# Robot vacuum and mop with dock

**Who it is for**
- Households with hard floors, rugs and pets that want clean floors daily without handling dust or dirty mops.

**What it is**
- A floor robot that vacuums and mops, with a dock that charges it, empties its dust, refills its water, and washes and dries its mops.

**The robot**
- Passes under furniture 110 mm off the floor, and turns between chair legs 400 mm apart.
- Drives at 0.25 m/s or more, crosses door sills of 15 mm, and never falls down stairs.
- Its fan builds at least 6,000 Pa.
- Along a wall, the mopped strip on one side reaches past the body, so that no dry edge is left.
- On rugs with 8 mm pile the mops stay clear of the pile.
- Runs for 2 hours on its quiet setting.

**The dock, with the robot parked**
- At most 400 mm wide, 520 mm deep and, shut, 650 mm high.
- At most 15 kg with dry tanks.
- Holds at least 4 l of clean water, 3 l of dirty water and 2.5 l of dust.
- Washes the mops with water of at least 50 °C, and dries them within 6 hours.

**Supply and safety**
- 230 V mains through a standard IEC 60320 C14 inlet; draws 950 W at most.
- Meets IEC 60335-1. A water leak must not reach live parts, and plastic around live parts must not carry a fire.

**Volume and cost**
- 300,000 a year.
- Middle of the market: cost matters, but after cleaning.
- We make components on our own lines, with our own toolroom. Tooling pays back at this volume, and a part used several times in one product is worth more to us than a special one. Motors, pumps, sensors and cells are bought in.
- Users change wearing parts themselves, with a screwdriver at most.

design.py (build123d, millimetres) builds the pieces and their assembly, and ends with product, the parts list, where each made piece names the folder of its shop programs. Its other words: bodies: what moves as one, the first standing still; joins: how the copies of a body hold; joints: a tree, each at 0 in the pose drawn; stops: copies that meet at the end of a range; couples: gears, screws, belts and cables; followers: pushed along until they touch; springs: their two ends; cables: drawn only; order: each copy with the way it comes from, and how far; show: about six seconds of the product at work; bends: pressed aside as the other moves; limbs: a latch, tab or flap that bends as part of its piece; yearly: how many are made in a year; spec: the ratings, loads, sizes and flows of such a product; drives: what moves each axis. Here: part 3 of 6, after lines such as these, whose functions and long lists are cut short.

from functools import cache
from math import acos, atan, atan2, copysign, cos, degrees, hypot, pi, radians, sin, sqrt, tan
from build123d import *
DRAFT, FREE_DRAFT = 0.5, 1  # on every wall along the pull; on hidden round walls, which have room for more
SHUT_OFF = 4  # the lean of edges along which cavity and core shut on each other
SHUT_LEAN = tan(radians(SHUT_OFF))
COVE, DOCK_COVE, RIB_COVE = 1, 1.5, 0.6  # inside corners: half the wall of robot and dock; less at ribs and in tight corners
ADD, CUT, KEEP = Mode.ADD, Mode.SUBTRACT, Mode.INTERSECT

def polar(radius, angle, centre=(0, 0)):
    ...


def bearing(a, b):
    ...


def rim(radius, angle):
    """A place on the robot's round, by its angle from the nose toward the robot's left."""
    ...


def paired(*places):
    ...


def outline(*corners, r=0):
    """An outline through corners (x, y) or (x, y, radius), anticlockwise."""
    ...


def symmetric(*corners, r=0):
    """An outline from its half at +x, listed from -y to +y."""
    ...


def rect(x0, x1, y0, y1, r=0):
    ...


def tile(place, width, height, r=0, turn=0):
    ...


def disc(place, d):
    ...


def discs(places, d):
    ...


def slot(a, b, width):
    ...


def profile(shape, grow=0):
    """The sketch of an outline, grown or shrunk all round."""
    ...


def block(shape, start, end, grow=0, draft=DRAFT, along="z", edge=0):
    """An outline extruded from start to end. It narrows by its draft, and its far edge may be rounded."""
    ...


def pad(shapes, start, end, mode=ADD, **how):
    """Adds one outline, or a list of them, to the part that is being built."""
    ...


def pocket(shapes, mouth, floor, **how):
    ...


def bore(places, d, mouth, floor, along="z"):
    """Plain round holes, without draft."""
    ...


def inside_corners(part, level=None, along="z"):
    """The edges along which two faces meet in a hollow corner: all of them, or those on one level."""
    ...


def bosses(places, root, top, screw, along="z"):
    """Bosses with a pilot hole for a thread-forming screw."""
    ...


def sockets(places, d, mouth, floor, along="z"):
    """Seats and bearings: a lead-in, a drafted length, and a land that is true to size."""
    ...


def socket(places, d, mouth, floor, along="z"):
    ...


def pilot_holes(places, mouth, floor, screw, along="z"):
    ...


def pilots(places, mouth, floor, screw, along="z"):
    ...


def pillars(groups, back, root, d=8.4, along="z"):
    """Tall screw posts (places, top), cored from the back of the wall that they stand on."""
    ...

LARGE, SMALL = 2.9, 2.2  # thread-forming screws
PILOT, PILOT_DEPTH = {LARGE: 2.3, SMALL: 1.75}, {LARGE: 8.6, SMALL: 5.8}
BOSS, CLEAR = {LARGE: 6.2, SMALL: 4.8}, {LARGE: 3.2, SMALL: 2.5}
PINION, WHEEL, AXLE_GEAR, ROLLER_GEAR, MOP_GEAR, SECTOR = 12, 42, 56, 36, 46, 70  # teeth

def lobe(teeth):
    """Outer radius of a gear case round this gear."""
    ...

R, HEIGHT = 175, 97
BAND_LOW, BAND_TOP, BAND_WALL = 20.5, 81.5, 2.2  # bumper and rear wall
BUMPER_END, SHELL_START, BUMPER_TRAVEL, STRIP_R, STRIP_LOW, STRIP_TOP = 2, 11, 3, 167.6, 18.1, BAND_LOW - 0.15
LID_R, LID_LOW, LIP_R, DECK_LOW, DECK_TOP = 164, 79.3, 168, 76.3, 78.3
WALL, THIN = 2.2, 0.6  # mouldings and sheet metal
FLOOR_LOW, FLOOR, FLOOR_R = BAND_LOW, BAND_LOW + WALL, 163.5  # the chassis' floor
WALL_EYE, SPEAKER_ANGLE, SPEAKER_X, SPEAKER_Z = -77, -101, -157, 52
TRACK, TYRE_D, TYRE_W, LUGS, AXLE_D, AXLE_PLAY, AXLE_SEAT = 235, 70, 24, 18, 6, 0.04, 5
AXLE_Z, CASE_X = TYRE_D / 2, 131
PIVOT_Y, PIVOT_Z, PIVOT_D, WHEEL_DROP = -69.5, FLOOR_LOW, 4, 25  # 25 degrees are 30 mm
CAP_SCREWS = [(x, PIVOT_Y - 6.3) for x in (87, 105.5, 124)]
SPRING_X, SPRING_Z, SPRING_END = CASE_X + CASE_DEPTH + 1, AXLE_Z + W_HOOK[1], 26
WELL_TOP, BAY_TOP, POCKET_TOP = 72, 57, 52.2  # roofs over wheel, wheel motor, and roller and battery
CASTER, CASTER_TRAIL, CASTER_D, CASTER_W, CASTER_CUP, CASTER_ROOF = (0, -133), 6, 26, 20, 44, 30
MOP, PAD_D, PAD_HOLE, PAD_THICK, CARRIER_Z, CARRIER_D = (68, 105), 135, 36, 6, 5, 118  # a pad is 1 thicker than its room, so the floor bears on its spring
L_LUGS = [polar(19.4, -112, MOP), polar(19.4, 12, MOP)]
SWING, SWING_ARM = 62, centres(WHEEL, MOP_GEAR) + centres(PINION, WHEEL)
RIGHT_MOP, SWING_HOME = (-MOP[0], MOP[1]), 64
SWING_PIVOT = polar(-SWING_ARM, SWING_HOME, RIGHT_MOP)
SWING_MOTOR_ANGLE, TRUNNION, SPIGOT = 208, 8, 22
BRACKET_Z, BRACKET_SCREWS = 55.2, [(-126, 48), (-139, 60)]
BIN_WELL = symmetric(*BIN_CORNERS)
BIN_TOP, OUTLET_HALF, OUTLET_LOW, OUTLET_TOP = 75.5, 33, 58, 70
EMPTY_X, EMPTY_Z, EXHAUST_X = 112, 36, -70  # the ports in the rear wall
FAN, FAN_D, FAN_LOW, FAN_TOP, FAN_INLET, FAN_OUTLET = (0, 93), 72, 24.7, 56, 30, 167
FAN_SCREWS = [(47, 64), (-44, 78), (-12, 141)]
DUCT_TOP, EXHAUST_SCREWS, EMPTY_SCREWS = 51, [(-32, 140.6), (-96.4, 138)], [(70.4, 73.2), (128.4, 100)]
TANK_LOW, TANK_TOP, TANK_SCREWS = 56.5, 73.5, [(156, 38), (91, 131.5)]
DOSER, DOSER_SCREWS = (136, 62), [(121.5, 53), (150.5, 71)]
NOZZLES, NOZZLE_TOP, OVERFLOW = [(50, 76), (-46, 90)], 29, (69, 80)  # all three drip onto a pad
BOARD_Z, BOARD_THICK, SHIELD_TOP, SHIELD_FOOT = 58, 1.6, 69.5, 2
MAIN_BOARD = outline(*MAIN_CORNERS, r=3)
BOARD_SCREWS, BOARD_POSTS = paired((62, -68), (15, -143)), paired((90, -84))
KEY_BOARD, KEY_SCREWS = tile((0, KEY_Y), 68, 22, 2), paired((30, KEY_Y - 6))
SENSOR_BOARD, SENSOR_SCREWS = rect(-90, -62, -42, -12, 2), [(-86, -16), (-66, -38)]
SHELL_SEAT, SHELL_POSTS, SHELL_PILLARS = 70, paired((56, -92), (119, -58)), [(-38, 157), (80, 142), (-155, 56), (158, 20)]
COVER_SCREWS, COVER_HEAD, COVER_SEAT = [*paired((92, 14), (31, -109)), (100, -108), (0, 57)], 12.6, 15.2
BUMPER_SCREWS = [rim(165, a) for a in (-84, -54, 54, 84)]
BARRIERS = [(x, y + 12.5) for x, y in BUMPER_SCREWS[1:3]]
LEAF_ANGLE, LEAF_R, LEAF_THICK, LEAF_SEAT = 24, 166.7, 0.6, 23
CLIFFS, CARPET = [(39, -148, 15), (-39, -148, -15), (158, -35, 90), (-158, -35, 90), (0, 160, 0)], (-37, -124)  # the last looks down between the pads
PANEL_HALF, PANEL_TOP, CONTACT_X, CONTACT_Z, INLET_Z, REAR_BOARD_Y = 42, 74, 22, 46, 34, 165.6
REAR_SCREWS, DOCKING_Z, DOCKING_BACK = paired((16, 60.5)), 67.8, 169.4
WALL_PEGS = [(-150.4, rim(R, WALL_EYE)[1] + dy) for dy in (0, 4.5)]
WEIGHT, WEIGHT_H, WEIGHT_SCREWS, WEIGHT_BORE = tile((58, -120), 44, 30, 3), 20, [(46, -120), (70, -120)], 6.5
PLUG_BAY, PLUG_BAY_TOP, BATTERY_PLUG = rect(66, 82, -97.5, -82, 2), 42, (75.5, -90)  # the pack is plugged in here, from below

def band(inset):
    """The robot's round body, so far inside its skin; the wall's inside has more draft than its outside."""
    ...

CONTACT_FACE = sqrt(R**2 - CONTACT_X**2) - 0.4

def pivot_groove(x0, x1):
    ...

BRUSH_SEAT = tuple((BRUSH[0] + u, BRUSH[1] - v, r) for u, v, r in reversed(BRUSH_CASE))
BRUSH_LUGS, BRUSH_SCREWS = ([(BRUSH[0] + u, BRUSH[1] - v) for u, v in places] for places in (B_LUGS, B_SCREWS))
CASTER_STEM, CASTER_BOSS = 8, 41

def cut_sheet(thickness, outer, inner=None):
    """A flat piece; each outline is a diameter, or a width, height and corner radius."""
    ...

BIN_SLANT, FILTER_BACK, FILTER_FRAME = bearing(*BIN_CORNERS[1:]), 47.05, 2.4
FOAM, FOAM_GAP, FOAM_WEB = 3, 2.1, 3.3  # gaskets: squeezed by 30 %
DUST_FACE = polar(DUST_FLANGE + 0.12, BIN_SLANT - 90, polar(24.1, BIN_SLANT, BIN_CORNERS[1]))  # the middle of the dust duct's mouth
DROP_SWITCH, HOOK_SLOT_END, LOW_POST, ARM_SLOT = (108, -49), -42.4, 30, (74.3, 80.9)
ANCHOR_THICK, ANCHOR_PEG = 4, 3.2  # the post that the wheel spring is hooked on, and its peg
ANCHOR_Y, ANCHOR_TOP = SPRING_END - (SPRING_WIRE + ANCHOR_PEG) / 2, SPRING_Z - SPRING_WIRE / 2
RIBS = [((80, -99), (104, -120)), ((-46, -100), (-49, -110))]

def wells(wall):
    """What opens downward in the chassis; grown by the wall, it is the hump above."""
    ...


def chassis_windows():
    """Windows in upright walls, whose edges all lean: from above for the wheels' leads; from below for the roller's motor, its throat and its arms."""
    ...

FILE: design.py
def make_chassis():
    roof, bay_roof, speaker_y = POCKET_TOP + WALL, BAY_TOP + WALL, rim(R, SPEAKER_ANGLE)[1]
    short_posts = [(SHELL_POSTS[:2], roof, SHELL_SEAT, LARGE), (SHELL_POSTS[2:], bay_roof, SHELL_SEAT, LARGE), (BOARD_SCREWS[:2] + SENSOR_SCREWS, roof, BOARD_Z, SMALL),
                   (BOARD_SCREWS[2:], CASTER_ROOF + WALL, BOARD_Z, SMALL), (DOSER_SCREWS, FLOOR, LOW_POST, LARGE), (CAMERA_SCREWS, FLOOR, CAMERA_SEAT, SMALL),
                   (LEAF_SCREWS, FLOOR, LEAF_SEAT + LEAF_W + LEAF_THICK, SMALL), (WEIGHT_SCREWS, FLOOR, FLOOR + WEIGHT_H - 0.2, LARGE)]
    with BuildPart() as chassis:
        with BuildSketch(Plane.XY.offset(FLOOR_LOW)):  # the floor, set back in front for the bumper's travel
            Circle(R - BAND_WALL - 0.4)
            Rectangle(2 * R, R, align=(Align.CENTER, Align.MIN), mode=KEEP)
            with Locations((0, SHELL_START - 3)):
                Rectangle(2 * R, R, align=(Align.CENTER, Align.MAX), mode=CUT)
            Circle(FLOOR_R)
            add([profile(rect(-169, 169, -30, 12))] + [profile(tile(rim(163, a), 26, 10, 2, a)) for a in (-54, 54)])
            for x, y in BUMPER_SCREWS:  # the ends of these notches stop the bumper
                inner = x - 2.7 if x > 0 else x + 2.7
                add(profile(rect(inner, x * 1.1, y - BOSS[SMALL] / 2, y + BOSS[SMALL] / 2 + BUMPER_TRAVEL)), mode=CUT)
            with BuildLine(mode=Mode.PRIVATE) as swing:
                CenterArc(SWING_PIVOT, SWING_ARM, SWING_HOME, SWING)
            SlotArc(swing.edge(), SPIGOT + 0.6, mode=CUT)  # its ends stop the swing
            add([profile(shape) for shape in (disc(MOP, SPIGOT + 0.3), disc(SWING_PIVOT, TRUNNION + 0.2), disc(CARPET, 14.2))], mode=CUT)
            add([profile(shape) for shape in discs(L_LUGS + EXHAUST_SCREWS + EMPTY_SCREWS, CLEAR[LARGE])], mode=CUT)
            add([profile(tile(c[:2], 18.2, 8.2, 1, c[2])) for c in CLIFFS], mode=CUT)
        extrude(amount=WALL)
        pad([rect(side * 81, side * CASE_X, PIVOT_Y - 4, -66) for side in (1, -1)], FLOOR, FLOOR + 1.9)  # pivot saddles
        add(wells(WALL) + [block(BIN_WELL, FLOOR, DECK_LOW, grow=WALL + 0.3), block(disc(FAN, FAN_D + 4.4), FLOOR, 27), block(rect(-14, 14, 53, 60), FLOOR, 27)])
        pad([rect(side * 97, side * 103.2, y0, y1) for side in (1, -1) for y0, y1 in ((-0.3, 7), (28, 37))], FLOOR, WELL_TOP + 1)  # where bin well and wheel wells part
        pad(discs(paired(*CAP_SCREWS) + BRUSH_LUGS + COVER_SCREWS[2:5], BOSS[LARGE]), FLOOR, LOW_POST)
        add(wells(0) + [block(BIN_WELL, DECK_LOW, FLOOR), block(disc(FAN, FAN_D + 0.8), 27, FLOOR)], mode=CUT)
        for level in (FLOOR, CASTER_ROOF, POCKET_TOP, BAY_TOP, bay_roof):  # the long corners of all wells, ahead of the fan's low ring
            fillet([edge for edge in inside_corners(chassis.part, level) if edge.length > 30 and edge.center().Y < FAN[1] - FAN_D / 2], COVE)
        add(block(rect(-COVE, COVE, roof - COVE, roof + COVE), -94, 94, draft=0, along="x")  # the root of the bin well's front wall
            - block(disc((0.05 - COVE, roof + COVE - 0.05), 2 * COVE), -94, 94, draft=0, along="x"))

        # ways through for roller, air, side brush and leads
        add([*(window for windows in chassis_windows() for window in windows),
             block(rect(-OUTLET_HALF - 4.6, OUTLET_HALF + 4.6, 50, 56), DECK_LOW, OUTLET_LOW - 3.6), block(rect(61, 95, 33, 54), DECK_LOW, FLOOR),
             block(BRUSH_SEAT, FLOOR_LOW, 36, grow=0.5), *(block(shape, FLOOR_LOW, 36) for shape in discs(BRUSH_SCREWS, 6)),
             *(block(rect(side * ARM_SLOT[0], side * ARM_SLOT[1], PIVOT_Y - 5.7, -59), FLOOR_LOW, FLOOR, draft=SHUT_OFF) for side in (1, -1))], mode=CUT)

        pocket(tile(BATTERY_PLUG, 6.2, 10.6), PLUG_BAY_TOP, PLUG_BAY_TOP + WALL, draft=0)  # the seat of the battery's socket

        # pivots, stops and spring anchors of the wheel arms
        add([solid for side in (1, -1) for solid in (block(tile((side * (CASE_X + 12), 0), 4, 2), BAY_TOP, AXLE_Z + lobe(AXLE_GEAR) + 0.05, draft=0),
                                                     block(tile((side * SPRING_X, ANCHOR_Y), 7, ANCHOR_THICK, 0.5), bay_roof, ANCHOR_TOP),
                                                     block(disc((side * SPRING_X, ANCHOR_Y), ANCHOR_PEG), ANCHOR_TOP, SPRING_Z + 4))])
        add([solid for side in (1, -1) for solid in (pivot_groove(side * 80, side * CASE_X),
                                                     block(rect(side * (SPRING_X - 1.6), side * (SPRING_X + 1.6), -70, HOOK_SLOT_END), BAY_TOP, bay_roof, draft=0),
                                                     block(tile((side * DROP_SWITCH[0], DROP_SWITCH[1]), 6, 13.2), BAY_TOP, bay_roof, draft=0))], mode=CUT)

        # cheeks and pegs that locate the bumper's light barriers, the wall sensor and the speaker
        add([*(block(tile((x + dx, y), 1.4, 4.5), FLOOR, FLOOR + 4) for x, y in BARRIERS for dx in (-6.3, 6.3)),
             *(block(shape, bay_roof, bay_roof + 2) for shape in discs(WALL_PEGS, 2)),
             *(block(tile((SPEAKER_X - 0.6, speaker_y + dy), 2.6, 2), FLOOR, SPEAKER_Z - 6.3) for dy in (-4, 4))])

        # seats of speaker, rear panel and dust gasket, stiffening ribs, water nozzles, caster bearing and screw posts
        add([block(tile((SPEAKER_X + 1.1, speaker_y + 2), 2.6, 16), FLOOR, SPEAKER_Z + 8),
             *(block(tile(rim(168.6, 180 + a), 4.4, 1.8, turn=90 + a), FLOOR, 28) for a in (-12, 12)),
             block(tile(polar(0.72, BIN_SLANT - 90, DUST_FACE), 27.4, 1.6, turn=BIN_SLANT), FLOOR, 26), *(block(slot(a, b, 1.5), FLOOR, 32) for a, b in RIBS),
             *(block(shape, FLOOR, NOZZLE_TOP) for shape in discs(NOZZLES, 3) + [disc(OVERFLOW, 4.2)]),
             block(disc(CASTER, CASTER_STEM + 4.4), CASTER_ROOF + WALL, CASTER_BOSS), *(block(shape, FLOOR, BOARD_Z) for shape in discs(BOARD_POSTS, 4.2)),
             *(block(shape, FLOOR_LOW, COVER_SEAT) for shape in discs(COVER_SCREWS, BOSS[LARGE])),
             *(block(disc(place, BOSS[screw]), root, top) for places, root, top, screw in short_posts for place in places)])
        add([*(block(shape, FLOOR_LOW, NOZZLE_TOP) for shape in discs(NOZZLES, 1.4) + [disc(OVERFLOW, 2.6)]),
             *sockets([CASTER], CASTER_STEM + 0.25, CASTER_ROOF, CASTER_BOSS),
             *pilot_holes(COVER_SCREWS[2:5], COVER_SEAT, 28, LARGE), *pilot_holes(COVER_SCREWS[:2] + COVER_SCREWS[5:], COVER_SEAT, FLOOR, LARGE),
             *pilot_holes(paired(*CAP_SCREWS) + BRUSH_LUGS, FLOOR_LOW, LOW_POST, LARGE),
             *(hole for places, root, top, screw in short_posts for hole in pilot_holes(places, top, max(top - PILOT_DEPTH[screw] - (places == LEAF_SCREWS), FLOOR_LOW + 1), screw))], mode=CUT)
        pad(discs(BOARD_SCREWS[:2], BOSS[SMALL]), POCKET_TOP, POCKET_TOP + 1.1, draft=0)  # shuts these pilots toward the battery
        pillars([(SHELL_PILLARS, SHELL_SEAT), (FAN_SCREWS, FAN_TOP), (TANK_SCREWS, TANK_LOW), (BRACKET_SCREWS, BRACKET_Z)], FLOOR_LOW, FLOOR)
    return chassis.part


def make_nose_weight():
    """It keeps the caster on the floor when the wet pads are lifted: the centre of mass then lies 10 ahead of the axle."""
    with BuildPart() as weight:
        pad(WEIGHT, FLOOR, FLOOR + WEIGHT_H, draft=0)
        bore(WEIGHT_SCREWS, WEIGHT_BORE, FLOOR, FLOOR + WEIGHT_H)
    return weight.part


CAMERA_SCREWS, CAMERA_SEAT, CAMERA_FRONT, LENS_Z = paired((24, -146)), 34, -160.5, 46.5
LEAF_SCREWS = [rim(LEAF_R - 5.5, a) for a in (-LEAF_ANGLE, LEAF_ANGLE)]
LEAF_HALF, LEAF_W, LEAF_STRIP, LEAF_TAB, LEAF_BEND, LEAF_HOLE = 49, 6.1, 3.9, 10, 2.4, 5.5
PLATE_W, PLATE_LOW, PLATE_TOP, LEG_W, LEG_Z, LEG_L = 12, -9, 7, 4, 8.8, 8


def make_bumper_spring():
    """A leaf across the bumper's round, whose ends the bumper bends back by 0.8. It hangs from a tab; it lies along x, and the tab points to +y."""
    top = LEAF_W + LEAF_THICK
    with BuildPart() as leaf:
        pad(rect(-LEAF_HALF, LEAF_HALF, 0, LEAF_STRIP, 0.5), 0, LEAF_THICK, draft=0, along="y")
        section = outline((0, 0), (LEAF_THICK, 0), (LEAF_THICK, top, LEAF_BEND), (LEAF_TAB, top), (LEAF_TAB, top + LEAF_THICK), (0, top + LEAF_THICK, LEAF_BEND + LEAF_THICK))
        pad(section, -LEAF_TAB / 2, LEAF_TAB / 2, draft=0, along="x")
        bore([(0, LEAF_HOLE)], CLEAR[SMALL], top, top + LEAF_THICK)
    return leaf.part


def make_charging_plate():
    """Its face lies at y = 0, and its leg goes through the rear panel."""
    with BuildPart() as plate:
        pad(rect(-PLATE_W / 2, PLATE_W / 2, PLATE_LOW, PLATE_TOP, 1), -THIN, 0, draft=0, along="y")
        section = outline((-THIN, 0), (0, 0), (0, LEG_Z, 2 * THIN), (-LEG_L, LEG_Z), (-LEG_L, LEG_Z - THIN), (-THIN, LEG_Z - THIN, THIN))
        pad(section, -LEG_W / 2, LEG_W / 2, draft=0, along="x")
    return plate.part


# ---------------------------------------------------------------- boards
def bare_board(shape, holes):
    with BuildPart() as board:
        pad(shape, 0, BOARD_THICK, draft=0)
        for places, d in holes:
            bore(places, d, 0, BOARD_THICK)
    return board.part


MAIN_HOLES, BATTERY_PEG = [(BOARD_SCREWS, 2.7), (SHELL_POSTS[:2], 7.5)], (80.6, -122)  # the peg of the battery's socket
REAR_BOARD = rect(-31, 31, 57, 75, 2)


def make_main_board():
    return bare_board(MAIN_BOARD, [*MAIN_HOLES, ([BATTERY_PEG], 3)])


def make_key_board():
    return bare_board(KEY_BOARD, [(KEY_SCREWS, 2.7)])


def make_sensor_board():
    return bare_board(SENSOR_BOARD, [(SENSOR_SCREWS, 2.7)])


def make_rear_board():
    return bare_board(REAR_BOARD, [(REAR_SCREWS, 2.7)])


def make_board_shield():
    """A roof over the main board, on four legs that share its screws."""
    low = BOARD_Z + BOARD_THICK
    roof = outline((-88, -66), (-92, -104), (-70, -128), (-24, -147), (24, -147), (70, -128), (92, -104), (88, -66), (68, -62), (56, -63), (46, -72), (43, -89), (23, -107),
                   (-23, -107), (-43, -89), (-46, -72), (-56, -63), (-68, -62), r=3)
    with BuildPart() as shield:
        pad(roof, SHIELD_TOP - 3.5, SHIELD_TOP, edge=1)
        pocket(roof, SHIELD_TOP - 3.5, SHIELD_TOP - 1.3, grow=-1.3)
        pocket(tile((78, -118.6), 22, 8, turn=47.5), SHIELD_TOP - 3.5, SHIELD_TOP - 1.3)  # over the battery's socket
        pad(discs(BOARD_SCREWS, 7.6), SHIELD_TOP - 1, low)
        pocket(discs(BOARD_SCREWS, 5), SHIELD_TOP, low + SHIELD_FOOT)
        bore(BOARD_SCREWS, CLEAR[SMALL], low, low + SHIELD_FOOT)
        bore(SHELL_POSTS[:2], 7.5, SHIELD_TOP - 2, SHIELD_TOP)
        pad(discs(KEY_SCREWS, BOSS[SMALL]), SHIELD_TOP - 1, SHIELD_TOP - 5.5)
        pilots(KEY_SCREWS, SHIELD_TOP, SHIELD_TOP - 5.5, SMALL)
    return shield.part


# ---------------------------------------------------------------- dock: sizes from the floor under the middle of its back
DOCK_W, DOCK_D, DOCK_H, TOWER_D, TOWER_R, SEAM_Y = 340, 456.7, 590.5, 260, 65, -68
SKIN, FOOT, TOWER_TOP = 3, 1, 587.6
SEAM_ROOM, LINER_ROOM = 0.7, 0.5  # between shell and back panel, and round the bay's liner: more than the mouldings between them scatter
RECESS_LOW, RECESS_TOP, RECESS_Y, RECESS_R = 173, 326, -202, 20
FRONT_LOW, FRONT_TOP, FRONT_END = 175.3, 323.4, -213  # the champagne panel
BAY_Y, BAY_H, BAY_R, BAY_RETURN, BAY_BACK = -165, 159, 18, 10, -84
TAB_W, LAMP_Z, BEACON_Z = 70, 566.5, 114
SHELL_WALL, SHELL_GATE, SHELL_GATE_D = 3.2, (116, 282), 10  # the gate lies behind the champagne panel
RAMP_ANGLE, RAMP_LIP, RAMP_SEAM, RAMP_R, BANK = 5.5, 1.6, -310, 22, 38.4
TREAD_FROM, TREAD_TO, TREAD_PITCH = 84, 150, 11
PARKED_Y, LEAVE = -261, 75
HINGE, HINGE_R, HINGE_SEAT, KNUCKLE_X, LID_OPEN = (-10, 574), 5, 2.96, 90, 100
CHEEKS, CHEEK, KNUCKLE, HEEL, LID_NOTCH = paired((KNUCKLE_X - 4.8,), (KNUCKLE_X + 4.8,)), 4.2, 4.8, 22, 141
TANK_DECK, WELL_FLOOR, LID_WALL = 583.3, 336, 2.5
BULKHEAD, BAG_HALF, BAG_LOW, BAG_TOP, BAG_MOUTH = -120, 104, 185, 314, -252.5
FRAME_SCREWS, FRONT_MAGNETS, PANEL_MAGNET = paired((150, 200), (150, 299)), paired((122, 199), (122, 300)), 10
BACK_SCREWS, BACK_SEAT, DECK_SCREWS = paired((138, 176), (138, 322)), -30, paired((60, 570))
LINER_SCREWS, BASE_SCREWS = paired((52, 170)), paired((16, 47))
BLOWER, BLOWER_D, BLOWER_END, BLOWER_SCREWS = (-5, 250), 104, -14, [(-5, 317), (-40, 193), (42, 202)]

PORT_D, PORT_BORE, PORT_FRONTS, PORT_END, DUCT_L, DUCT_DEPTH = 30, 29, (-112, -94), -76, 218, 24
TRAY_FLOOR, PAN_FLOOR, PUMPS, PUMP_Y, HEATER_X, HEATER_PORT = 10, 5, (-108, -72, -36), -34, 68, 34
PUMP_SEAT, PUMP_D, PUMP_H, PUMP_FEET, NIPPLE_L = 13, 27, (62, 40, 56), 18, 8
HEATER_SEAT, HEATER_H, HEATER_FEET, HEATER_TEE, HEATER_INLET, HEATER_LEADS = 16, 30, 50, 36, -18, 24
DOCK_TANK, DOCK_TANK_TOP, DOCK_TANKS, TANK_VALVES = (140, 178), 562, paired((76, -138)), [(-30, 62), (30, 62)]


def ramp_z(y):
    return RAMP_LIP + (y + DOCK_D) * tan(radians(RAMP_ANGLE))


ROBOT = Pos(0, PARKED_Y, ramp_z(PARKED_Y)) * Rot(RAMP_ANGLE, 0, 0)


def at(*place):
    """Where a place on the robot lies when it is docked."""
    return list((ROBOT * Pos(*place)).position)


def way(*direction):
    return list(Vector(*direction).rotate(Axis.X, RAMP_ANGLE))


LEAN = tan(radians(DRAFT + 0.01))
TOWER = symmetric((DOCK_W / 2 - (TOWER_D + SEAM_Y) * LEAN, -TOWER_D, TOWER_R), (DOCK_W / 2, SEAM_Y), (DOCK_W / 2 + SEAM_Y * LEAN, 0, TOWER_R))
RECESS = outline((-280, RECESS_LOW - 0.7), (RECESS_Y, RECESS_LOW, RECESS_R), (RECESS_Y, RECESS_TOP, RECESS_R), (-280, RECESS_TOP + 0.7))
LEDGE, KNEE_Y = 2, BAY_Y - 14
BAY_KNEE = (DOCK_W / 2 + (KNEE_Y - SEAM_Y) * LEAN, KNEE_Y)  # ahead of it the rim round the bay's roof leans inward
BAY_RIM = symmetric((BAY_KNEE[0] - (TOWER_D + KNEE_Y) * SHUT_LEAN, -TOWER_D, TOWER_R), BAY_KNEE, (DOCK_W / 2 - SEAM_Y * LEAN, 0))
LEDGES = symmetric(*((DOCK_W / 2 + (y - SEAM_Y) * SHUT_LEAN, y) for y in (-TOWER_D - 10, 10)))  # inside the shell's top and foot
BAY = outline((-280, -20), (BAY_Y, -20), (BAY_Y, BAY_H, BAY_R), (-280, BAY_H + 1.05))
DUST_MOUTH = (EMPTY_X, at(EMPTY_X, sqrt(R**2 - EMPTY_X**2), EMPTY_Z + 2)[2])
AIR_MOUTH = (EXHAUST_X, at(EXHAUST_X, sqrt(R**2 - EXHAUST_X**2), 37)[2])
BAG_INLET, BLOWER_OUTLET = polar(DUCT_L, 98.5, DUST_MOUTH), polar(DUCT_L, 98.5, AIR_MOUTH)
DOCK_CONTACT_Z, NOZZLE_Z, BEACON = at(0, CONTACT_FACE, CONTACT_Z)[2], at(0, R - 2, INLET_Z)[2], tile((0, BEACON_Z), 44, 15, 4)


def tower(inset, z0=0, z1=DOCK_H):
    return block(TOWER, z0, z1, grow=-inset, draft=0)


def across(shape, grow=0):
    return block(shape, -200, 200, grow=grow, draft=0, along="x")


def make_tower_shell():
    face, seam = rect(-200, 200, 0, TOWER_TOP), SEAM_Y - SEAM_ROOM / 2
    with BuildPart() as shell:
        add(tower(0))
        pad(face, seam, -270, KEEP, along="y")
        add([across(RECESS), across(BAY)], mode=CUT)
        between_ledges = block(face, seam, -270, grow=-LEDGE, along="y") + block(LEDGES, 0, DOCK_H, grow=-SHELL_WALL - 0.6, draft=0)
        add((tower(SHELL_WALL) & between_ledges) - across(RECESS, SKIN) - across(BAY, SKIN), mode=CUT)
        pocket(BAY_RIM, 0, BAY_H + 6, grow=-BAY_RETURN, draft=0)
        pocket([rect(-BAG_HALF - 4.5, BAG_HALF + 4.5, BAG_LOW - 4.5, BAG_TOP + 4.5, 10), rect(-152, -114, 208, 291, 3)], RECESS_Y - 20, RECESS_Y + 4, along="y")
        bore(FRAME_SCREWS, CLEAR[LARGE], RECESS_Y - 1, RECESS_Y + SKIN, "y")
        bore([SHELL_GATE], SHELL_GATE_D, RECESS_Y - 1, RECESS_Y + SKIN + 1, "y")  # where the sprue was
        pad(discs(FRONT_MAGNETS, PANEL_MAGNET + 3.5), RECESS_Y + SKIN, RECESS_Y + 4.8, along="y")
        bore(FRONT_MAGNETS, PANEL_MAGNET + 0.1, RECESS_Y - 1, RECESS_Y + 3, "y")
        pad([rect(x - 25, x + 25, z, z + 1.6) for x in (-75, 75) for z in (TANK_DECK - SKIN - 1.8, TANK_DECK + 0.2)], -TOWER_D + 1, -TOWER_D + 7, along="y")  # hold the tank deck
        pocket(rect(-TAB_W / 2, TAB_W / 2, DOCK_H - 6.3, DOCK_H, 1.5), -TOWER_D - 1, -TOWER_D + 4, along="y")
        pocket(slot((-3.4, LAMP_Z), (3.4, LAMP_Z), 2.8), -TOWER_D, -TOWER_D + SHELL_WALL, along="y")
    return shell.part


INLET, SUNK = (0, 140), 2.6  # the mains inlet, and the depth at which it and the screw heads lie
BACK_FLARE = 0.5  # the back panel's inside leans out toward the seam


def make_back_panel():
    lining = tuple((x, y, r) if r else (copysign(DOCK_W / 2 + BACK_FLARE, x), SEAM_Y - 2, 0) for x, y, r in TOWER)
    with BuildPart() as panel:
        add(tower(0))
        pocket(lining, 0, DOCK_H, grow=-SKIN, draft=0)
        pad(rect(-200, 200, 0, TOWER_TOP), SEAM_Y + SEAM_ROOM / 2, 5, KEEP, along="y")
        pocket([rect(-LID_NOTCH, LID_NOTCH, TANK_DECK, DOCK_H), *(tile((x, 580), 15, 28) for x in (KNUCKLE_X, -KNUCKLE_X))], -16, 5, along="y", draft=-DRAFT)  # for the open lid
        pad([disc(p, 11) for p in DECK_SCREWS] + [tile(INLET, 29, 37, 4)], -1, -SUNK - SKIN, along="y")
        pocket([disc(p, 6.6) for p in DECK_SCREWS] + [tile(INLET, 23.4, 31.4, 2)], 0, -SUNK, along="y")
        pad([tile(p, 2.4, 20) for p in (DUST_MOUTH, BAG_INLET, AIR_MOUTH, BLOWER_OUTLET)], -1.5, PORT_END + DUCT_DEPTH + 2.4, along="y")  # keep the ducts in their ports
        add([block(disc(p, 12), 0, BACK_SEAT, along="y") & tower(1) for p in BACK_SCREWS])
        pocket(discs(BACK_SCREWS, 7.6), 0, BACK_SEAT + 2.2, along="y")
        bore(BACK_SCREWS, CLEAR[LARGE], BACK_SEAT + 3, BACK_SEAT, "y")
        bore(DECK_SCREWS, CLEAR[LARGE], 0, -SUNK - SKIN, "y")
        pocket([tile((x, z + 7 * k), 44, 3, 1) for x in (-26, 26) for z in (60, 222) for k in range(8)], 0, -SKIN, along="y")  # vents
        pocket(tile(INLET, 20.2, 27.6, 1), -SUNK, -SUNK - SKIN, along="y")
    return panel.part


def make_inlet_cover():
    """It shuts the inlet's tabs in; the lead leaves by the slot in its side, away from the hoses."""
    plan = tile(INLET, 33.6, 41.6, 6)
    with BuildPart() as cover:
        pad(plan, -SKIN, -36, along="y", edge=2)
        pocket(plan, -SKIN, -34, grow=-2, along="y", edge=COVE)
        pocket(tile((INLET[0] + 16, INLET[1] + 7), 6, 6.4), -SKIN, -30, along="y")
    return cover.part


def make_dock_lid():
    top_at_front, under = TOWER_TOP - (TOWER_D + SEAM_Y) * tan(radians(DRAFT)), DOCK_H - LID_WALL
    y, z = HINGE
    toe = (TANK_DECK - SKIN - z + HEEL * cos(radians(LID_OPEN))) / sin(radians(LID_OPEN))  # the heels meet the deck from below when the lid is open
    cheek = outline((-41, under + 1), (-40, TANK_DECK + 2.5), (y - 7, TANK_DECK + 0.6), (y - HINGE_R, z), (y - toe, z - HEEL), (y + 1, z - HEEL), (y + HINGE_R, z), (y + HINGE_R + 0.5, under + 1))
    with BuildPart() as lid:
        pad(TOWER, top_at_front, DOCK_H, edge=0.8)
        pocket(TOWER, top_at_front, under, grow=-LID_WALL)
        add(across(outline((-270, 570), (5, 570), (5, TOWER_TOP + 0.2), (SEAM_Y, TOWER_TOP + 0.2), (-270, top_at_front + 0.2))), mode=CUT)
        pocket([rect(-LID_NOTCH - 3, LID_NOTCH + 3, -17, 2), rect(-TAB_W / 2, TAB_W / 2, -TOWER_D - 1, -TOWER_D + 3)], 580, under)
        add(block(WELL, under, under - 1.5, grow=-7.8) - block(WELL, under - 1.5, under, grow=-9.2))  # locates the liner for welding
        pad([tile((x, -138), 1.4, 170) for x in (-100, -50, 0, 50, 100)], under, under - 6)
        pad(discs(paired((120, -247)), 4), under, TANK_DECK)  # it rests on these
        add([across(cheek) & block(tile((x, -22), CHEEK, 44), under + 1, z - HEEL - 1) for x, in CHEEKS])
        bore([HINGE], 3.15, -120, 120, "x")
    return lid.part


def make_lid_liner():
    under = DOCK_H - LID_WALL
    with BuildPart() as liner:
        pad(WELL, under, under - 10, grow=-5, draft=8, edge=3)
        pocket(WELL, under, under - 7.6, grow=-7.4, draft=8, edge=1)
    return liner.part


def make_front_panel():
    side = outline((-280, FRONT_LOW + 0.6), (FRONT_END, FRONT_LOW, 16), (FRONT_END, FRONT_TOP, 16), (-280, FRONT_TOP - 0.6))
    with BuildPart() as panel:
        add(tower(0) & across(side))
        add(tower(2.4) & (across(side, -2) + block(rect(-200, 200, -246, -200), 0, DOCK_H, draft=0)), mode=CUT)
        add([block(disc(p, 8.6), -TOWER_D, RECESS_Y - 0.6, along="y") & tower(1.5) for p in FRONT_MAGNETS])
        pocket(discs(FRONT_MAGNETS, 5.4), RECESS_Y - 0.6, -252, along="y")
        pad([rect(x - 1, x + 1, RECESS_LOW - 0.3, FRONT_LOW + 1.2) for x in (-80, 80)], -246, -252, along="y")  # it stands on these
    return panel.part


BAG_BOX, BAG_LID_FACE, BAG_RIBS = rect(-BAG_HALF, BAG_HALF, BAG_LOW, BAG_TOP, 8), BAG_MOUTH - FOAM_GAP, 10
BAG_SEAL = (FOAM, *((2 * (BAG_HALF + grow), BAG_TOP - BAG_LOW + 2 * grow, 8 + grow) for grow in (4.4, 0.95)))


def make_bag_lid():
    """It bears the blower's suction in place of the front panel, and its rim props the mouth of the bag's box."""
    front = BAG_LID_FACE - 2.4
    with BuildPart() as lid:
        pad(BAG_BOX, BAG_LID_FACE, front, grow=4.6, along="y")
        pad(BAG_BOX, BAG_LID_FACE, BAG_LID_FACE + BAG_RIBS, grow=0.85, along="y", edge=0.6)
        pitch = BAG_HALF / 4
        pocket([rect(pitch * k + 0.9, pitch * (k + 1) - 0.9, BAG_LOW + 1.2, BAG_TOP - 1.2, 7 if k in (-4, 3) else 2) for k in range(-4, 4)],
               BAG_LID_FACE + BAG_RIBS, BAG_LID_FACE, along="y", edge=COVE)
        fillet(inside_corners(lid.part, BAG_LID_FACE, "y"), RIB_COVE)
        pad([tile(p, 30, 3) for p in paired((80, BAG_LOW), (80, BAG_TOP))], front, -TOWER_D + 2.4, along="y")  # welded to the panel here only
    return lid.part


def make_bag_seal():
    return cut_sheet(*BAG_SEAL)


def make_lamp_lens():
    with BuildPart() as lens:
        pad(slot((-3.4, 0), (3.4, 0), 2.6), SHELL_WALL, 0, along="y")
        pad(tile((0, 0), 16, 8, 1), SHELL_WALL, SHELL_WALL + 1.5, along="y")
    return lens.part


def make_beacon_window():
    behind = BAY_BACK + SKIN
    with BuildPart() as window:
        pad(BEACON, behind, BAY_BACK - 2, grow=-0.15, along="y", edge=0.8)
        pad(BEACON, behind, behind + 1.5, grow=2.5, along="y")
        pocket(BEACON, behind + 1.5, BAY_BACK - 0.4, grow=-1.8, along="y")
    return window.part


def treads(y0, y1):
    """Grooves across both wheel tracks, in staggered pairs."""
    rows, middle = range(int((y1 - y0) / TREAD_PITCH) + 1), (TREAD_FROM + TREAD_TO) / 2
    grooves = [rect(side * a, side * b, y0 + (k + lag) * TREAD_PITCH - PARKED_Y, y0 + (k + lag) * TREAD_PITCH - PARKED_Y + 6.5, 1.5) for k in rows for side in (1, -1)
               for a, b, lag in ((TREAD_FROM, middle - 1, 0), (middle + 1, TREAD_TO, 0.5))]
    add([block(groove, 1, -0.9, draft=20).moved(ROBOT) for groove in grooves], mode=CUT)


RAMP_PEGS = paired((55, RAMP_SEAM + 12))


def under_ramp(below, y0=-DOCK_D - 5, y1=-60):
    return across(outline((y0, -20), (y1, -20), (y1, ramp_z(y1) - below), (y0, ramp_z(y0) - below)))


def make_ramp():
    plan = symmetric((DOCK_W / 2, -DOCK_D, RAMP_R), (DOCK_W / 2, RAMP_SEAM - 0.3))
    with BuildPart() as ramp:
        pad(plan, 0, 20)
        add(under_ramp(0), mode=KEEP)
        add(block(rect(-167.6, 167.6, -436, RAMP_SEAM - 2.7, 4), 0, 20) & under_ramp(2.7), mode=CUT)
        ribs = [tile((x, -373), 1.6, 124) for x in (-140, -117, -94, -55, -18, 18, 55, 94, 117, 140)]
        add([block(rib, 20, 0) & under_ramp(2) for rib in ribs])
        treads(-438, RAMP_SEAM - 16)
        pad([rect(x - 9, x + 9, RAMP_SEAM - 2, y + 7, 1) for x, y in RAMP_PEGS], 0, 2.4)  # tongues under the base
        pad(discs(RAMP_PEGS, 7.06), 2.4, 9, edge=0.6)
        pocket(discs(RAMP_PEGS, 3.6), 0, 7.4)
    return ramp.part


PAD_Y = at(*MOP, 0)[1]
TRAY, RIM_TOP = slot((-MOP[0], PAD_Y), (MOP[0], PAD_Y), PAD_D + 11), 19
FEET = paired((140, -280), (120, -34))
PUMP_SCREWS = [(x, PUMP_Y + dy) for x in PUMPS for dy in (-PUMP_FEET, PUMP_FEET)]
TRAY_SCREWS, HEATER_SCREWS = [(HEATER_X + side * 50.5, PUMP_Y + side * 12) for side in (-1, 1)], [(HEATER_X + dx, PUMP_Y) for dx in (-HEATER_FEET, HEATER_FEET)]
WEEP_HOLES = [(x, -62) for x in (-130, -90, -54, 0, 68, 135)]
CHOCK = outline((-22, -1.2), (-6, -1.2), (-9.9, 1.4), (-13, 1.4))  # ahead of each tyre: with the gears' drag it keeps the robot against contacts and boots
DRAIN, BASE_HALF, BASE_BACK, BASE_R = (0, -98), 158.5, -4, 56


def base_body(inset):
    """The base, or with an inset the room under it."""
    front, back = rect(-DOCK_W / 2, DOCK_W / 2, RAMP_SEAM, BAY_Y - 0.3), symmetric((BASE_HALF, -200), (BASE_HALF, BASE_BACK, BASE_R))
    side = outline((RAMP_SEAM - 5, -20), (5, -20), (5, BANK), (BAY_Y, BANK), (-233, 31, 6), (-245, ramp_z(-245), 8), (RAMP_SEAM - 5, ramp_z(RAMP_SEAM - 5)))
    lane = block(rect(-150, 150, -330, PAD_Y), 45, 10, grow=inset, draft=8) - under_ramp(inset)
    pan = symmetric((BASE_HALF - SKIN, -72, 4), (BASE_HALF - SKIN, BASE_BACK - SKIN, BASE_R - SKIN))  # the pumps stand in it
    hollows = [lane, block(TRAY, BANK + 1, TRAY_FLOOR - inset, grow=inset), block(pan, BANK + 1, PAN_FLOOR - inset, grow=inset)]
    return (((block(front, FOOT, 45, grow=-inset) + block(back, FOOT, 45, grow=-inset)) & across(side, -inset)) - hollows).solids()


def make_base():
    with BuildPart() as base:
        add(base_body(0))
        add(base_body(SKIN), mode=CUT)
        corners = inside_corners(base.part).filter_by_position(Axis.Z, PAN_FLOOR - 1, BANK)
        fillet([edge for edge in corners if edge.length > (50 if abs(edge.center().X) > BASE_HALF else 100)], DOCK_COVE)  # tray, pan, and the long corners under the top
        ribs = [rect(x - 0.9, x + 0.9, RAMP_SEAM + 1, -231) for x in (-140, -117, -94, 0, 94, 117, 140)]
        add([block(rib, 24, FOOT + 2) & under_ramp(2) for rib in ribs])
        treads(RAMP_SEAM + 3, -248)
        add([(across(CHOCK) & block(tile((x, 0), TYRE_W + 4, 60), -2, 4, draft=10)).moved(ROBOT) for x, in paired((TRACK / 2,))])
        add([block(disc(p, 11), 20, 2.4) & under_ramp(2) for p in RAMP_PEGS])
        pocket(discs(RAMP_PEGS, 7), 2.4, 13)
        pocket([rect(x - 9.3, x + 9.3, RAMP_SEAM - 1, RAMP_SEAM + 4) for x, _ in RAMP_PEGS], 0, 2.6)
        add([block(disc(p, 10), 20, 3) & under_ramp(2) for p in FEET[:2]])
        pocket(discs(FEET[:2], 6), 3, 15)
        pocket(discs(FEET[2:], 12), PAN_FLOOR - SKIN, 3)
        pad(disc(DRAIN, 20), TRAY_FLOOR, TRAY_FLOOR + 3)  # the strainer's seat
        pocket([disc(DRAIN, 16), tile(DRAIN, 22, 6)], TRAY_FLOOR + 3, TRAY_FLOOR, draft=0)
        bosses(PUMP_SCREWS + TRAY_SCREWS, PAN_FLOOR, PUMP_SEAT, LARGE)
        pocket(discs(WEEP_HOLES, 8), PAN_FLOOR, PAN_FLOOR - SKIN)  # a leak runs out here, far below the heater
        pad([rect(x - 7, x + 7, BAY_BACK + 6.5, BAY_BACK + 9) for x, _ in BASE_SCREWS], BANK, 52)
        bore(BASE_SCREWS, CLEAR[LARGE], BAY_BACK + 5, BAY_BACK + 10, "y")
    return base.part


def make_heater_tray():
    """A flame-retardant cradle, which keeps the heater off the base."""
    plan, low, top = tile((HEATER_X, PUMP_Y), 116, 37, 5), PAN_FLOOR + 1, 40
    with BuildPart() as tray:
        pad(plan, top, low)
        pocket(plan, top, low + 2, grow=-2, edge=COVE)
        pad([tile(p, 13, 11, 4) for p in TRAY_SCREWS], low + 2, PUMP_SEAT + 2)
        pocket([tile(p, 9, 7, 2) for p in TRAY_SCREWS], low, PUMP_SEAT)  # over the base's bosses
        bosses(HEATER_SCREWS, low + 2, HEATER_SEAT, LARGE)
        bore(TRAY_SCREWS, CLEAR[LARGE], PUMP_SEAT, PUMP_SEAT + 2)
        bore([(HEATER_X + dx, PUMP_Y) for dx in (-25, 25)], 4, low, low + 2)  # drains
    return tray.part


JET_X, JET_Z, JET_Y = 28, 49, -92
GUTTER_HEAD = (JET_X, 170)  # on the washboard, under a jet


def make_washboard():
    """Built on the robot's floor plane: the pads spin against its ribs, inside a splash rim. A gutter leads each jet's water under its pad, from rim to middle."""
    centres_of_pads, top = paired(MOP), -3
    plan = slot(*centres_of_pads[::-1], PAD_D + 3)
    with BuildPart() as board:
        pad(plan, top - 2.4, RIM_TOP, grow=2.6)
        pocket(plan, RIM_TOP, top, grow=0.4)
        pocket([rect(-200, 200, 0, MOP[1] + 8), rect(-124, 124, 0, 200)], RIM_TOP, top + 4, draft=1)  # two ears stay, beside the robot
        pocket(rect(-200, 200, 0, MOP[1]), top + 4, top, draft=1)
        pad([tile(polar(42, a, c), 44, 2.4, 1, a) for c in centres_of_pads for a in range(30, 390, 60)], top, 0, draft=8)
        gutters = [slot(head, polar(PAD_HOLE / 2 + 4, bearing(c, head), c), 7) for c, head in zip(centres_of_pads, paired(GUTTER_HEAD))]
        pad([disc(polar(r, a, c), 3.4) for c, gutter in zip(centres_of_pads, (120, 60)) for a in range(0, 360, 60) if a != gutter for r in (28, 40, 52)], top, 0, draft=10)
        pad(gutters, top, 0, grow=2, draft=4)
        pocket(gutters, 0, top, draft=4)
        bore([polar(56, a, c) for c in centres_of_pads for a in range(15, 375, 30)], 5, top, top - 3)
        pocket(disc((0, 167), 38), top - 3, top + 5, draft=-DRAFT)
        legs = paired((100, 70), (100, 140), (25, 105))
        pad(discs(legs, 8), top - 2.4, -32)
        pocket(discs(legs, 4.6), -32, top - 2.4)
        add(block(rect(-200, 200, -300, 0), TRAY_FLOOR, -20, draft=0).moved(ROBOT.inverse()), mode=CUT)
    return board.part


LINER = symmetric((158.6, -300), (156.7, BAY_BACK, 70))
DRYER, DRYER_DUCT_BACK = (56, 132), BAY_BACK + 23
DRYER_SEAT, DRYER_SCREWS = DRYER_DUCT_BACK + 7, [(DRYER[0] + dx, DRYER[1]) for dx in (-24, 24)]
DRYER_DUCT = outline((33, 39.6), (84, 39.6), (84, 52.6), (50, 52.6), (50, 108), (87, 108), (80, 156), (-50, 156), (-50, 52.6), (-84, 52.6), (-84, 39.6), (-33, 39.6),
                     (-33, 127), (33, 127), r=3)
DRYER_OUTLETS = paired(*((44.5 + 14.5 * k, 46) for k in range(3)))  # behind each pad, whose lifted underside lies at this level
DRAIN_HOLE, WASH_JETS, PROBE, PROBE_TIP = (-4, JET_Z), paired((JET_X, JET_Z)), (5, 45), 21
GUIDE_Z, GUIDE_FRONT, GUIDE_PLAY = 98, -158, 0.4


def make_bay_liner():
    behind, roof, mouth_y = BAY_BACK + SKIN, BAY_H + SKIN, BAY_Y + SKIN + LINER_ROOM
    under_roof = across(outline((-280, 0), (-60, 0), (-60, BAY_H - 1), (-280, BAY_H + 1)))
    with BuildPart() as liner:
        pad(LINER, 0, 170, grow=SKIN, draft=0)
        add(across(outline((-270, roof + 0.9), (-270, BAY_H - 4), (BAY_Y - 12, BAY_H - 5), (mouth_y, BAY_H - 20), (mouth_y, BANK),
                           (-70, BANK + 0.85), (-70, roof - 0.9))), mode=KEEP)
        add((block(LINER, 0, 170, draft=0) + block(rect(-200, 200, -280, KNEE_Y), 0, 170, draft=0)) & under_roof, mode=CUT)
        fillet(inside_corners(liner.part).filter_by(lambda edge: edge.center().Y > KNEE_Y + 1), DOCK_COVE)
        add(block(rect(-200, 200, -280, mouth_y), 0, 170, draft=0) - block(BAY_RIM, 0, 170, grow=-BAY_RETURN - LINER_ROOM, draft=0), mode=CUT)
        for mouth, front in zip((DUST_MOUTH, AIR_MOUTH), PORT_FRONTS):
            pad(disc(mouth, PORT_D), BAY_BACK + 1, front, along="y")
            add(block(disc(mouth, PORT_D + 3.6), PORT_END, -110, along="y", draft=-DRAFT) - block(LINER, 0, 170, grow=1, draft=0))
            pocket(disc(mouth, PORT_D - 3.6), front, PORT_END, along="y")
            pocket(disc(mouth, PORT_BORE), PORT_END, PORT_END - 6, along="y")
        pocket(BEACON, behind, BAY_BACK, along="y")
        bore(paired((CONTACT_X, DOCK_CONTACT_Z)), 7.1, BAY_BACK, behind, "y")
        bore([(0, NOZZLE_Z), DRAIN_HOLE], 8, BAY_BACK, behind, "y")
        bore(WASH_JETS, 6, BAY_BACK, behind, "y")
        bore([PROBE], 4.1, BAY_BACK, behind, "y")
        pocket([tile(p, 12.5, 7.6, 1) for p in DRYER_OUTLETS], BAY_BACK - 1, behind, along="y")
        pad([tile((x, 153.1), 20, 1.4) for x in (-30, 20)], behind, behind + 1.5, along="y")  # locate the dryer's duct for welding
        guides = [block(tile((x, GUIDE_Z), 56, 3.2), BAY_BACK, GUIDE_FRONT, along="y") for x, in paired((132,))]  # they lead the robot's round onto contacts and nozzle
        add([(guide & block(LINER, 0, 170, grow=1, draft=0)) - band(-GUIDE_PLAY).moved(ROBOT) for guide in guides])
        pad(discs(BASE_SCREWS, BOSS[LARGE]), BAY_BACK + 2, BAY_BACK + 6.5, along="y")
        pilots(BASE_SCREWS, BAY_BACK + 6.5, BAY_BACK - 1, LARGE, "y")
        pad([rect(x - 7, x + 7, BAY_H + 1, z + 6, 2) for x, z in LINER_SCREWS], BACK, BACK + 2.5, along="y")
        bore(LINER_SCREWS, CLEAR[LARGE], BACK, BACK + 3, "y")
    return liner.part


def make_dryer_duct():
    """An arch on the back of the bay's wall: it leads the warm air down to both pads."""
    behind = BAY_BACK + SKIN
    with BuildPart() as channel:
        pad(DRYER_DUCT, behind, DRYER_DUCT_BACK, along="y")
        pocket(DRYER_DUCT, behind, DRYER_DUCT_BACK - 2, grow=-2, along="y", edge=RIB_COVE)
        pad(discs(DRYER_SCREWS, 4.4), DRYER_DUCT_BACK - 2, DRYER_DUCT_BACK - 3, along="y")
        bosses(DRYER_SCREWS, DRYER_DUCT_BACK, DRYER_SEAT, LARGE, "y")
        pocket(tile(DRYER, 35, 41, 2), DRYER_DUCT_BACK, DRYER_DUCT_BACK - 2, along="y")
    return channel.part


def boot(mouth, rear, port, tip):
    """A rubber sleeve on a port of the bay; its thin lip is cut to the robot's round, and the robot presses it back by 0.6."""
    with BuildPart() as sleeve:
        pad(disc(mouth, PORT_D + 4), rear, tip, along="y")
        pocket(disc(mouth, PORT_D - 1.3), rear, tip, along="y")
        pocket(disc(mouth, PORT_D + 1.6), tip, port, along="y")
        add(band(0.6).moved(ROBOT), mode=CUT)
    return max(sleeve.solids(), key=lambda s: s.center().Y)


def make_dust_boot():
    return boot(DUST_MOUTH, -102, PORT_FRONTS[0], -150)


def make_air_boot():
    return boot(AIR_MOUTH, -88, PORT_FRONTS[1], -120)


# ---------------------------------------------------------------- dock: inside
SUPPLY, SUPPLY_SCREWS = (132, 249), [(132 + dx, 249 + dz) for dx in (-19, 19) for dz in (-44, 44)]
HOOD_SCREWS, SUPPLY_LEADS = [(116, SUPPLY[1] + dz) for dz in (-57, 57)], [(141, SUPPLY[1] + dz) for dz in (-33, -11, 11, 33)]
DOCK_BOARD_AT, DOCK_BOARD, DOCK_BOARD_HOLES = (-96, 212), tile((0, 0), 56, 84, 2), paired((24, -38), (24, 38))
DOCK_BOARD_SCREWS = [(DOCK_BOARD_AT[0] + u, DOCK_BOARD_AT[1] + v) for u, v in DOCK_BOARD_HOLES]
DETERGENT, BLOWER_MOUNT = (-133, 216), (6, 68, 46)
BACK, BAG_EYE, SUPPLY_SOCKET = BULKHEAD + SKIN, (BAG_INLET[0], BAG_INLET[1] - 22), (9, 18)


def make_dock_frame():
    """The bulkhead behind the front panel, with a stiff rim, the bag's box and the detergent's shelf."""
    plate, front = rect(-162, 162, BAY_H + 5, WELL_FLOOR - SKIN, 6), RECESS_Y + SKIN + 2
    with BuildPart() as frame:
        pad(plate, BACK, front, along="y")
        pocket(plate, front, BULKHEAD, grow=-SKIN - 0.3, along="y")
        pad(BAG_BOX, BULKHEAD, BAG_MOUTH, grow=4.1, along="y")
        pocket(BAG_BOX, BAG_MOUTH, BULKHEAD, grow=1.2, along="y")
        pad([rect(x - 1.3, x + 1.3, *span) for x in (-72, -26, 26, 72) for span in ((BAY_H + 7, BAG_LOW - 3), (BAG_TOP + 3, WELL_FLOOR - SKIN - 2))],
            BULKHEAD, BULKHEAD - 70, along="y")  # tie the box's floor and roof to the rim
        pad(rect(-145, -107, DETERGENT[1] - 10.6, DETERGENT[1] - 7.4), BULKHEAD, front, along="y")
        pad(disc(BAG_INLET, PORT_D), BULKHEAD, BULKHEAD - 12, along="y")
        fillet(inside_corners(frame.part, BULKHEAD, "y"), DOCK_COVE)
        bore([BAG_EYE], 5.1, BULKHEAD, BACK, "y")
        pad([rect(x - 1.2, x + 1.2, DETERGENT[1] - 9, DETERGENT[1] - 7) for x in (-142, -122)], BULKHEAD, front, draft=0, along="y")  # level rails
        pillars([(FRAME_SCREWS, RECESS_Y + SKIN)], BACK, BULKHEAD, 10.5, "y")
        pillars([(BACK_SCREWS, BACK_SEAT)], BULKHEAD, BACK, 11, "y")
        pad(discs(BLOWER_SCREWS + LINER_SCREWS, BOSS[LARGE]) + discs(HOOD_SCREWS, BOSS[SMALL]), BULKHEAD, BULKHEAD - 5.5, along="y")
        pilots(BLOWER_SCREWS + LINER_SCREWS, BACK, BULKHEAD - 4.7, LARGE, "y")
        pilots(HOOD_SCREWS, BACK, BULKHEAD - 2.8, SMALL, "y")
        bosses(SUPPLY_SCREWS + DOCK_BOARD_SCREWS, BACK, BACK + 7, SMALL, "y")
        pad(disc(BAG_INLET, PORT_D + 3.6), BACK, PORT_END, along="y")
        fillet(inside_corners(frame.part, BACK, "y").filter_by(lambda edge: edge.length > 30), DOCK_COVE)  # the roots of the rear pillars and the port
        pocket(disc(BAG_INLET, PORT_D - 3.6), BULKHEAD - 12, BULKHEAD, along="y")
        pocket(disc(BAG_INLET, PORT_BORE), PORT_END, BULKHEAD, along="y")
        pocket([tile((BLOWER[0] + 7 * k, BLOWER[1]), 4.4, 2 * sqrt(21**2 - (7 * k) ** 2), 1) for k in range(-2, 3)], BULKHEAD, BACK, along="y")
        pad(disc(DETERGENT, 11), BACK, BACK + 5.5, along="y")  # the cartridge's socket, and its hose nipple
        pad(disc(DETERGENT, 3.6), BACK + 5.5, BACK + 11, along="y")
        socket([DETERGENT], 7.05, BULKHEAD, BACK + 3.5, "y")
        pocket(disc(DETERGENT, 1.8), BACK + 3.5, BACK + 11, along="y")
        pad([tile((x, BLOWER[1]), 1.8, 76) for x in (-85, -58, -31, 21, 48)], BULKHEAD, BULKHEAD - 5.8, along="y")  # keep the bag off the grille
    return frame.part


def make_supply_hood():
    """It shuts the mains board in; the board's shrouded sockets stand in its windows, and are plugged from outside."""
    hood = tile(SUPPLY, 53, 106, 4)
    with BuildPart() as cover:
        pad(hood, BACK, BACK + 33, along="y", edge=2)
        pad([tile(p, 9, 12, 2) for p in HOOD_SCREWS], BACK, BACK + 2, along="y")
        pocket(hood, BACK, BACK + 30.8, grow=-2.2, along="y", edge=COVE)
        bore(HOOD_SCREWS, CLEAR[SMALL], BACK, BACK + 2, "y")
        pocket([tile(p, *SUPPLY_SOCKET, 0.5) for p in SUPPLY_LEADS], BACK + 33, BACK + 30, grow=0.4, along="y")
        pocket([tile((SUPPLY[0] - 10, SUPPLY[1] + 6 * k), 18, 2.4, 1) for k in range(-7, 8)], BACK + 33, BACK + 30, along="y")  # vents, too narrow for a finger
    return cover.part


def make_blower_housing():
    cup, lobe_end = disc(BLOWER, BLOWER_D + 15), PORT_END - 6
    passage = slot(BLOWER_OUTLET, polar(40, bearing(BLOWER, BLOWER_OUTLET), BLOWER), PORT_D + 2)
    with BuildPart() as housing:
        pad(cup, BACK, BLOWER_END + 4 + SKIN, along="y", edge=4)
        pad(passage, BACK, lobe_end, grow=SKIN, along="y")
        pad(disc(BLOWER_OUTLET, PORT_D + 3.6), lobe_end, PORT_END, along="y")
        pad([slot(p, polar(58, bearing(BLOWER, p), BLOWER), 8) for p in BLOWER_SCREWS], BACK, BACK + 2.5, along="y", draft=0)
        pocket(cup, BACK, BLOWER_END + 4, grow=-SKIN, along="y", edge=1.2)
        pocket(passage, BACK, lobe_end - SKIN, along="y")
        pocket(disc(BLOWER_OUTLET, PORT_BORE), PORT_END, lobe_end - SKIN, along="y")
        bore(BLOWER_SCREWS, CLEAR[LARGE], BACK, BACK + 3, "y")
        pocket(tile((BLOWER[0] + BLOWER_D / 2 + 6, BLOWER[1]), 8, 4.6), BACK, BACK + 9, grow=0.4, draft=SHUT_OFF, along="y")  # for the lead
    return housing.part


def make_blower_mount():
    return cut_sheet(*BLOWER_MOUNT)


DUCT_ENDS = [(0, 0), (DUCT_L, 0)]


def make_air_duct():
    """Its two tapered spigots point to -z; its cover is welded on."""
    with BuildPart() as channel:
        pad(slot(*DUCT_ENDS, PORT_D + 6), DUCT_DEPTH, 0)
        pad(discs(DUCT_ENDS, PORT_BORE + 0.06), 0, -5.5, edge=0.5)
        pocket(slot(*DUCT_ENDS, PORT_D + 1.4), DUCT_DEPTH, 2.3, edge=COVE)
        pocket(discs(DUCT_ENDS, PORT_D - 4.4), 2.3, -5.5)
    return channel.part


def make_duct_cover():
    with BuildPart() as cover:
        pad(slot(*DUCT_ENDS, PORT_D + 6), DUCT_DEPTH, DUCT_DEPTH + 2.2)
        pad(slot(*DUCT_ENDS, PORT_D + 1.2), DUCT_DEPTH, DUCT_DEPTH - 1.5)
        pocket(slot(*DUCT_ENDS, PORT_D - 1.6), DUCT_DEPTH - 1.5, DUCT_DEPTH)
    return cover.part


WELL_REAR = -38
WELL = rect(-155, 155, -238, WELL_REAR, 30)
TANK_HOLES = [(x + dx, y + dy) for x, y in DOCK_TANKS for dx, dy in TANK_VALVES]
VALVES, LOW_FLOAT = [TANK_HOLES[0], *TANK_HOLES[2:]], TANK_HOLES[1]  # the clean tank's second hole is shut by its float
GUIDE_RIB, GUIDE_LAND, GUIDE_PLAY, GUIDE_LEAD, DIVIDER_H = 2, 16, 0.5, 25, 40


def tank_guides(x, y):
    """Ribs round a tank's foot, with a lead-in: they bring its valves onto the spigots."""
    plan, land = tile((x, y), *DOCK_TANK, TANK_R), WELL_FLOOR + GUIDE_LAND
    grow = GUIDE_PLAY - (DOCK_TANK_TOP - land) * tan(radians(DRAFT))
    room = block(plan, land, WELL_FLOOR - 1, grow=grow) + block(plan, land, land + DIVIDER_H, grow=grow, draft=-GUIDE_LEAD)
    ribs = [tile((x + dx, y), GUIDE_RIB, 198) for dx in (-30, 30)] + [tile((x, y + dy), 156, GUIDE_RIB) for dy in (-45, 45)]
    return [stub for rib in ribs for stub in (block(rib, WELL_FLOOR, WELL_FLOOR + DIVIDER_H) - room).solids()]
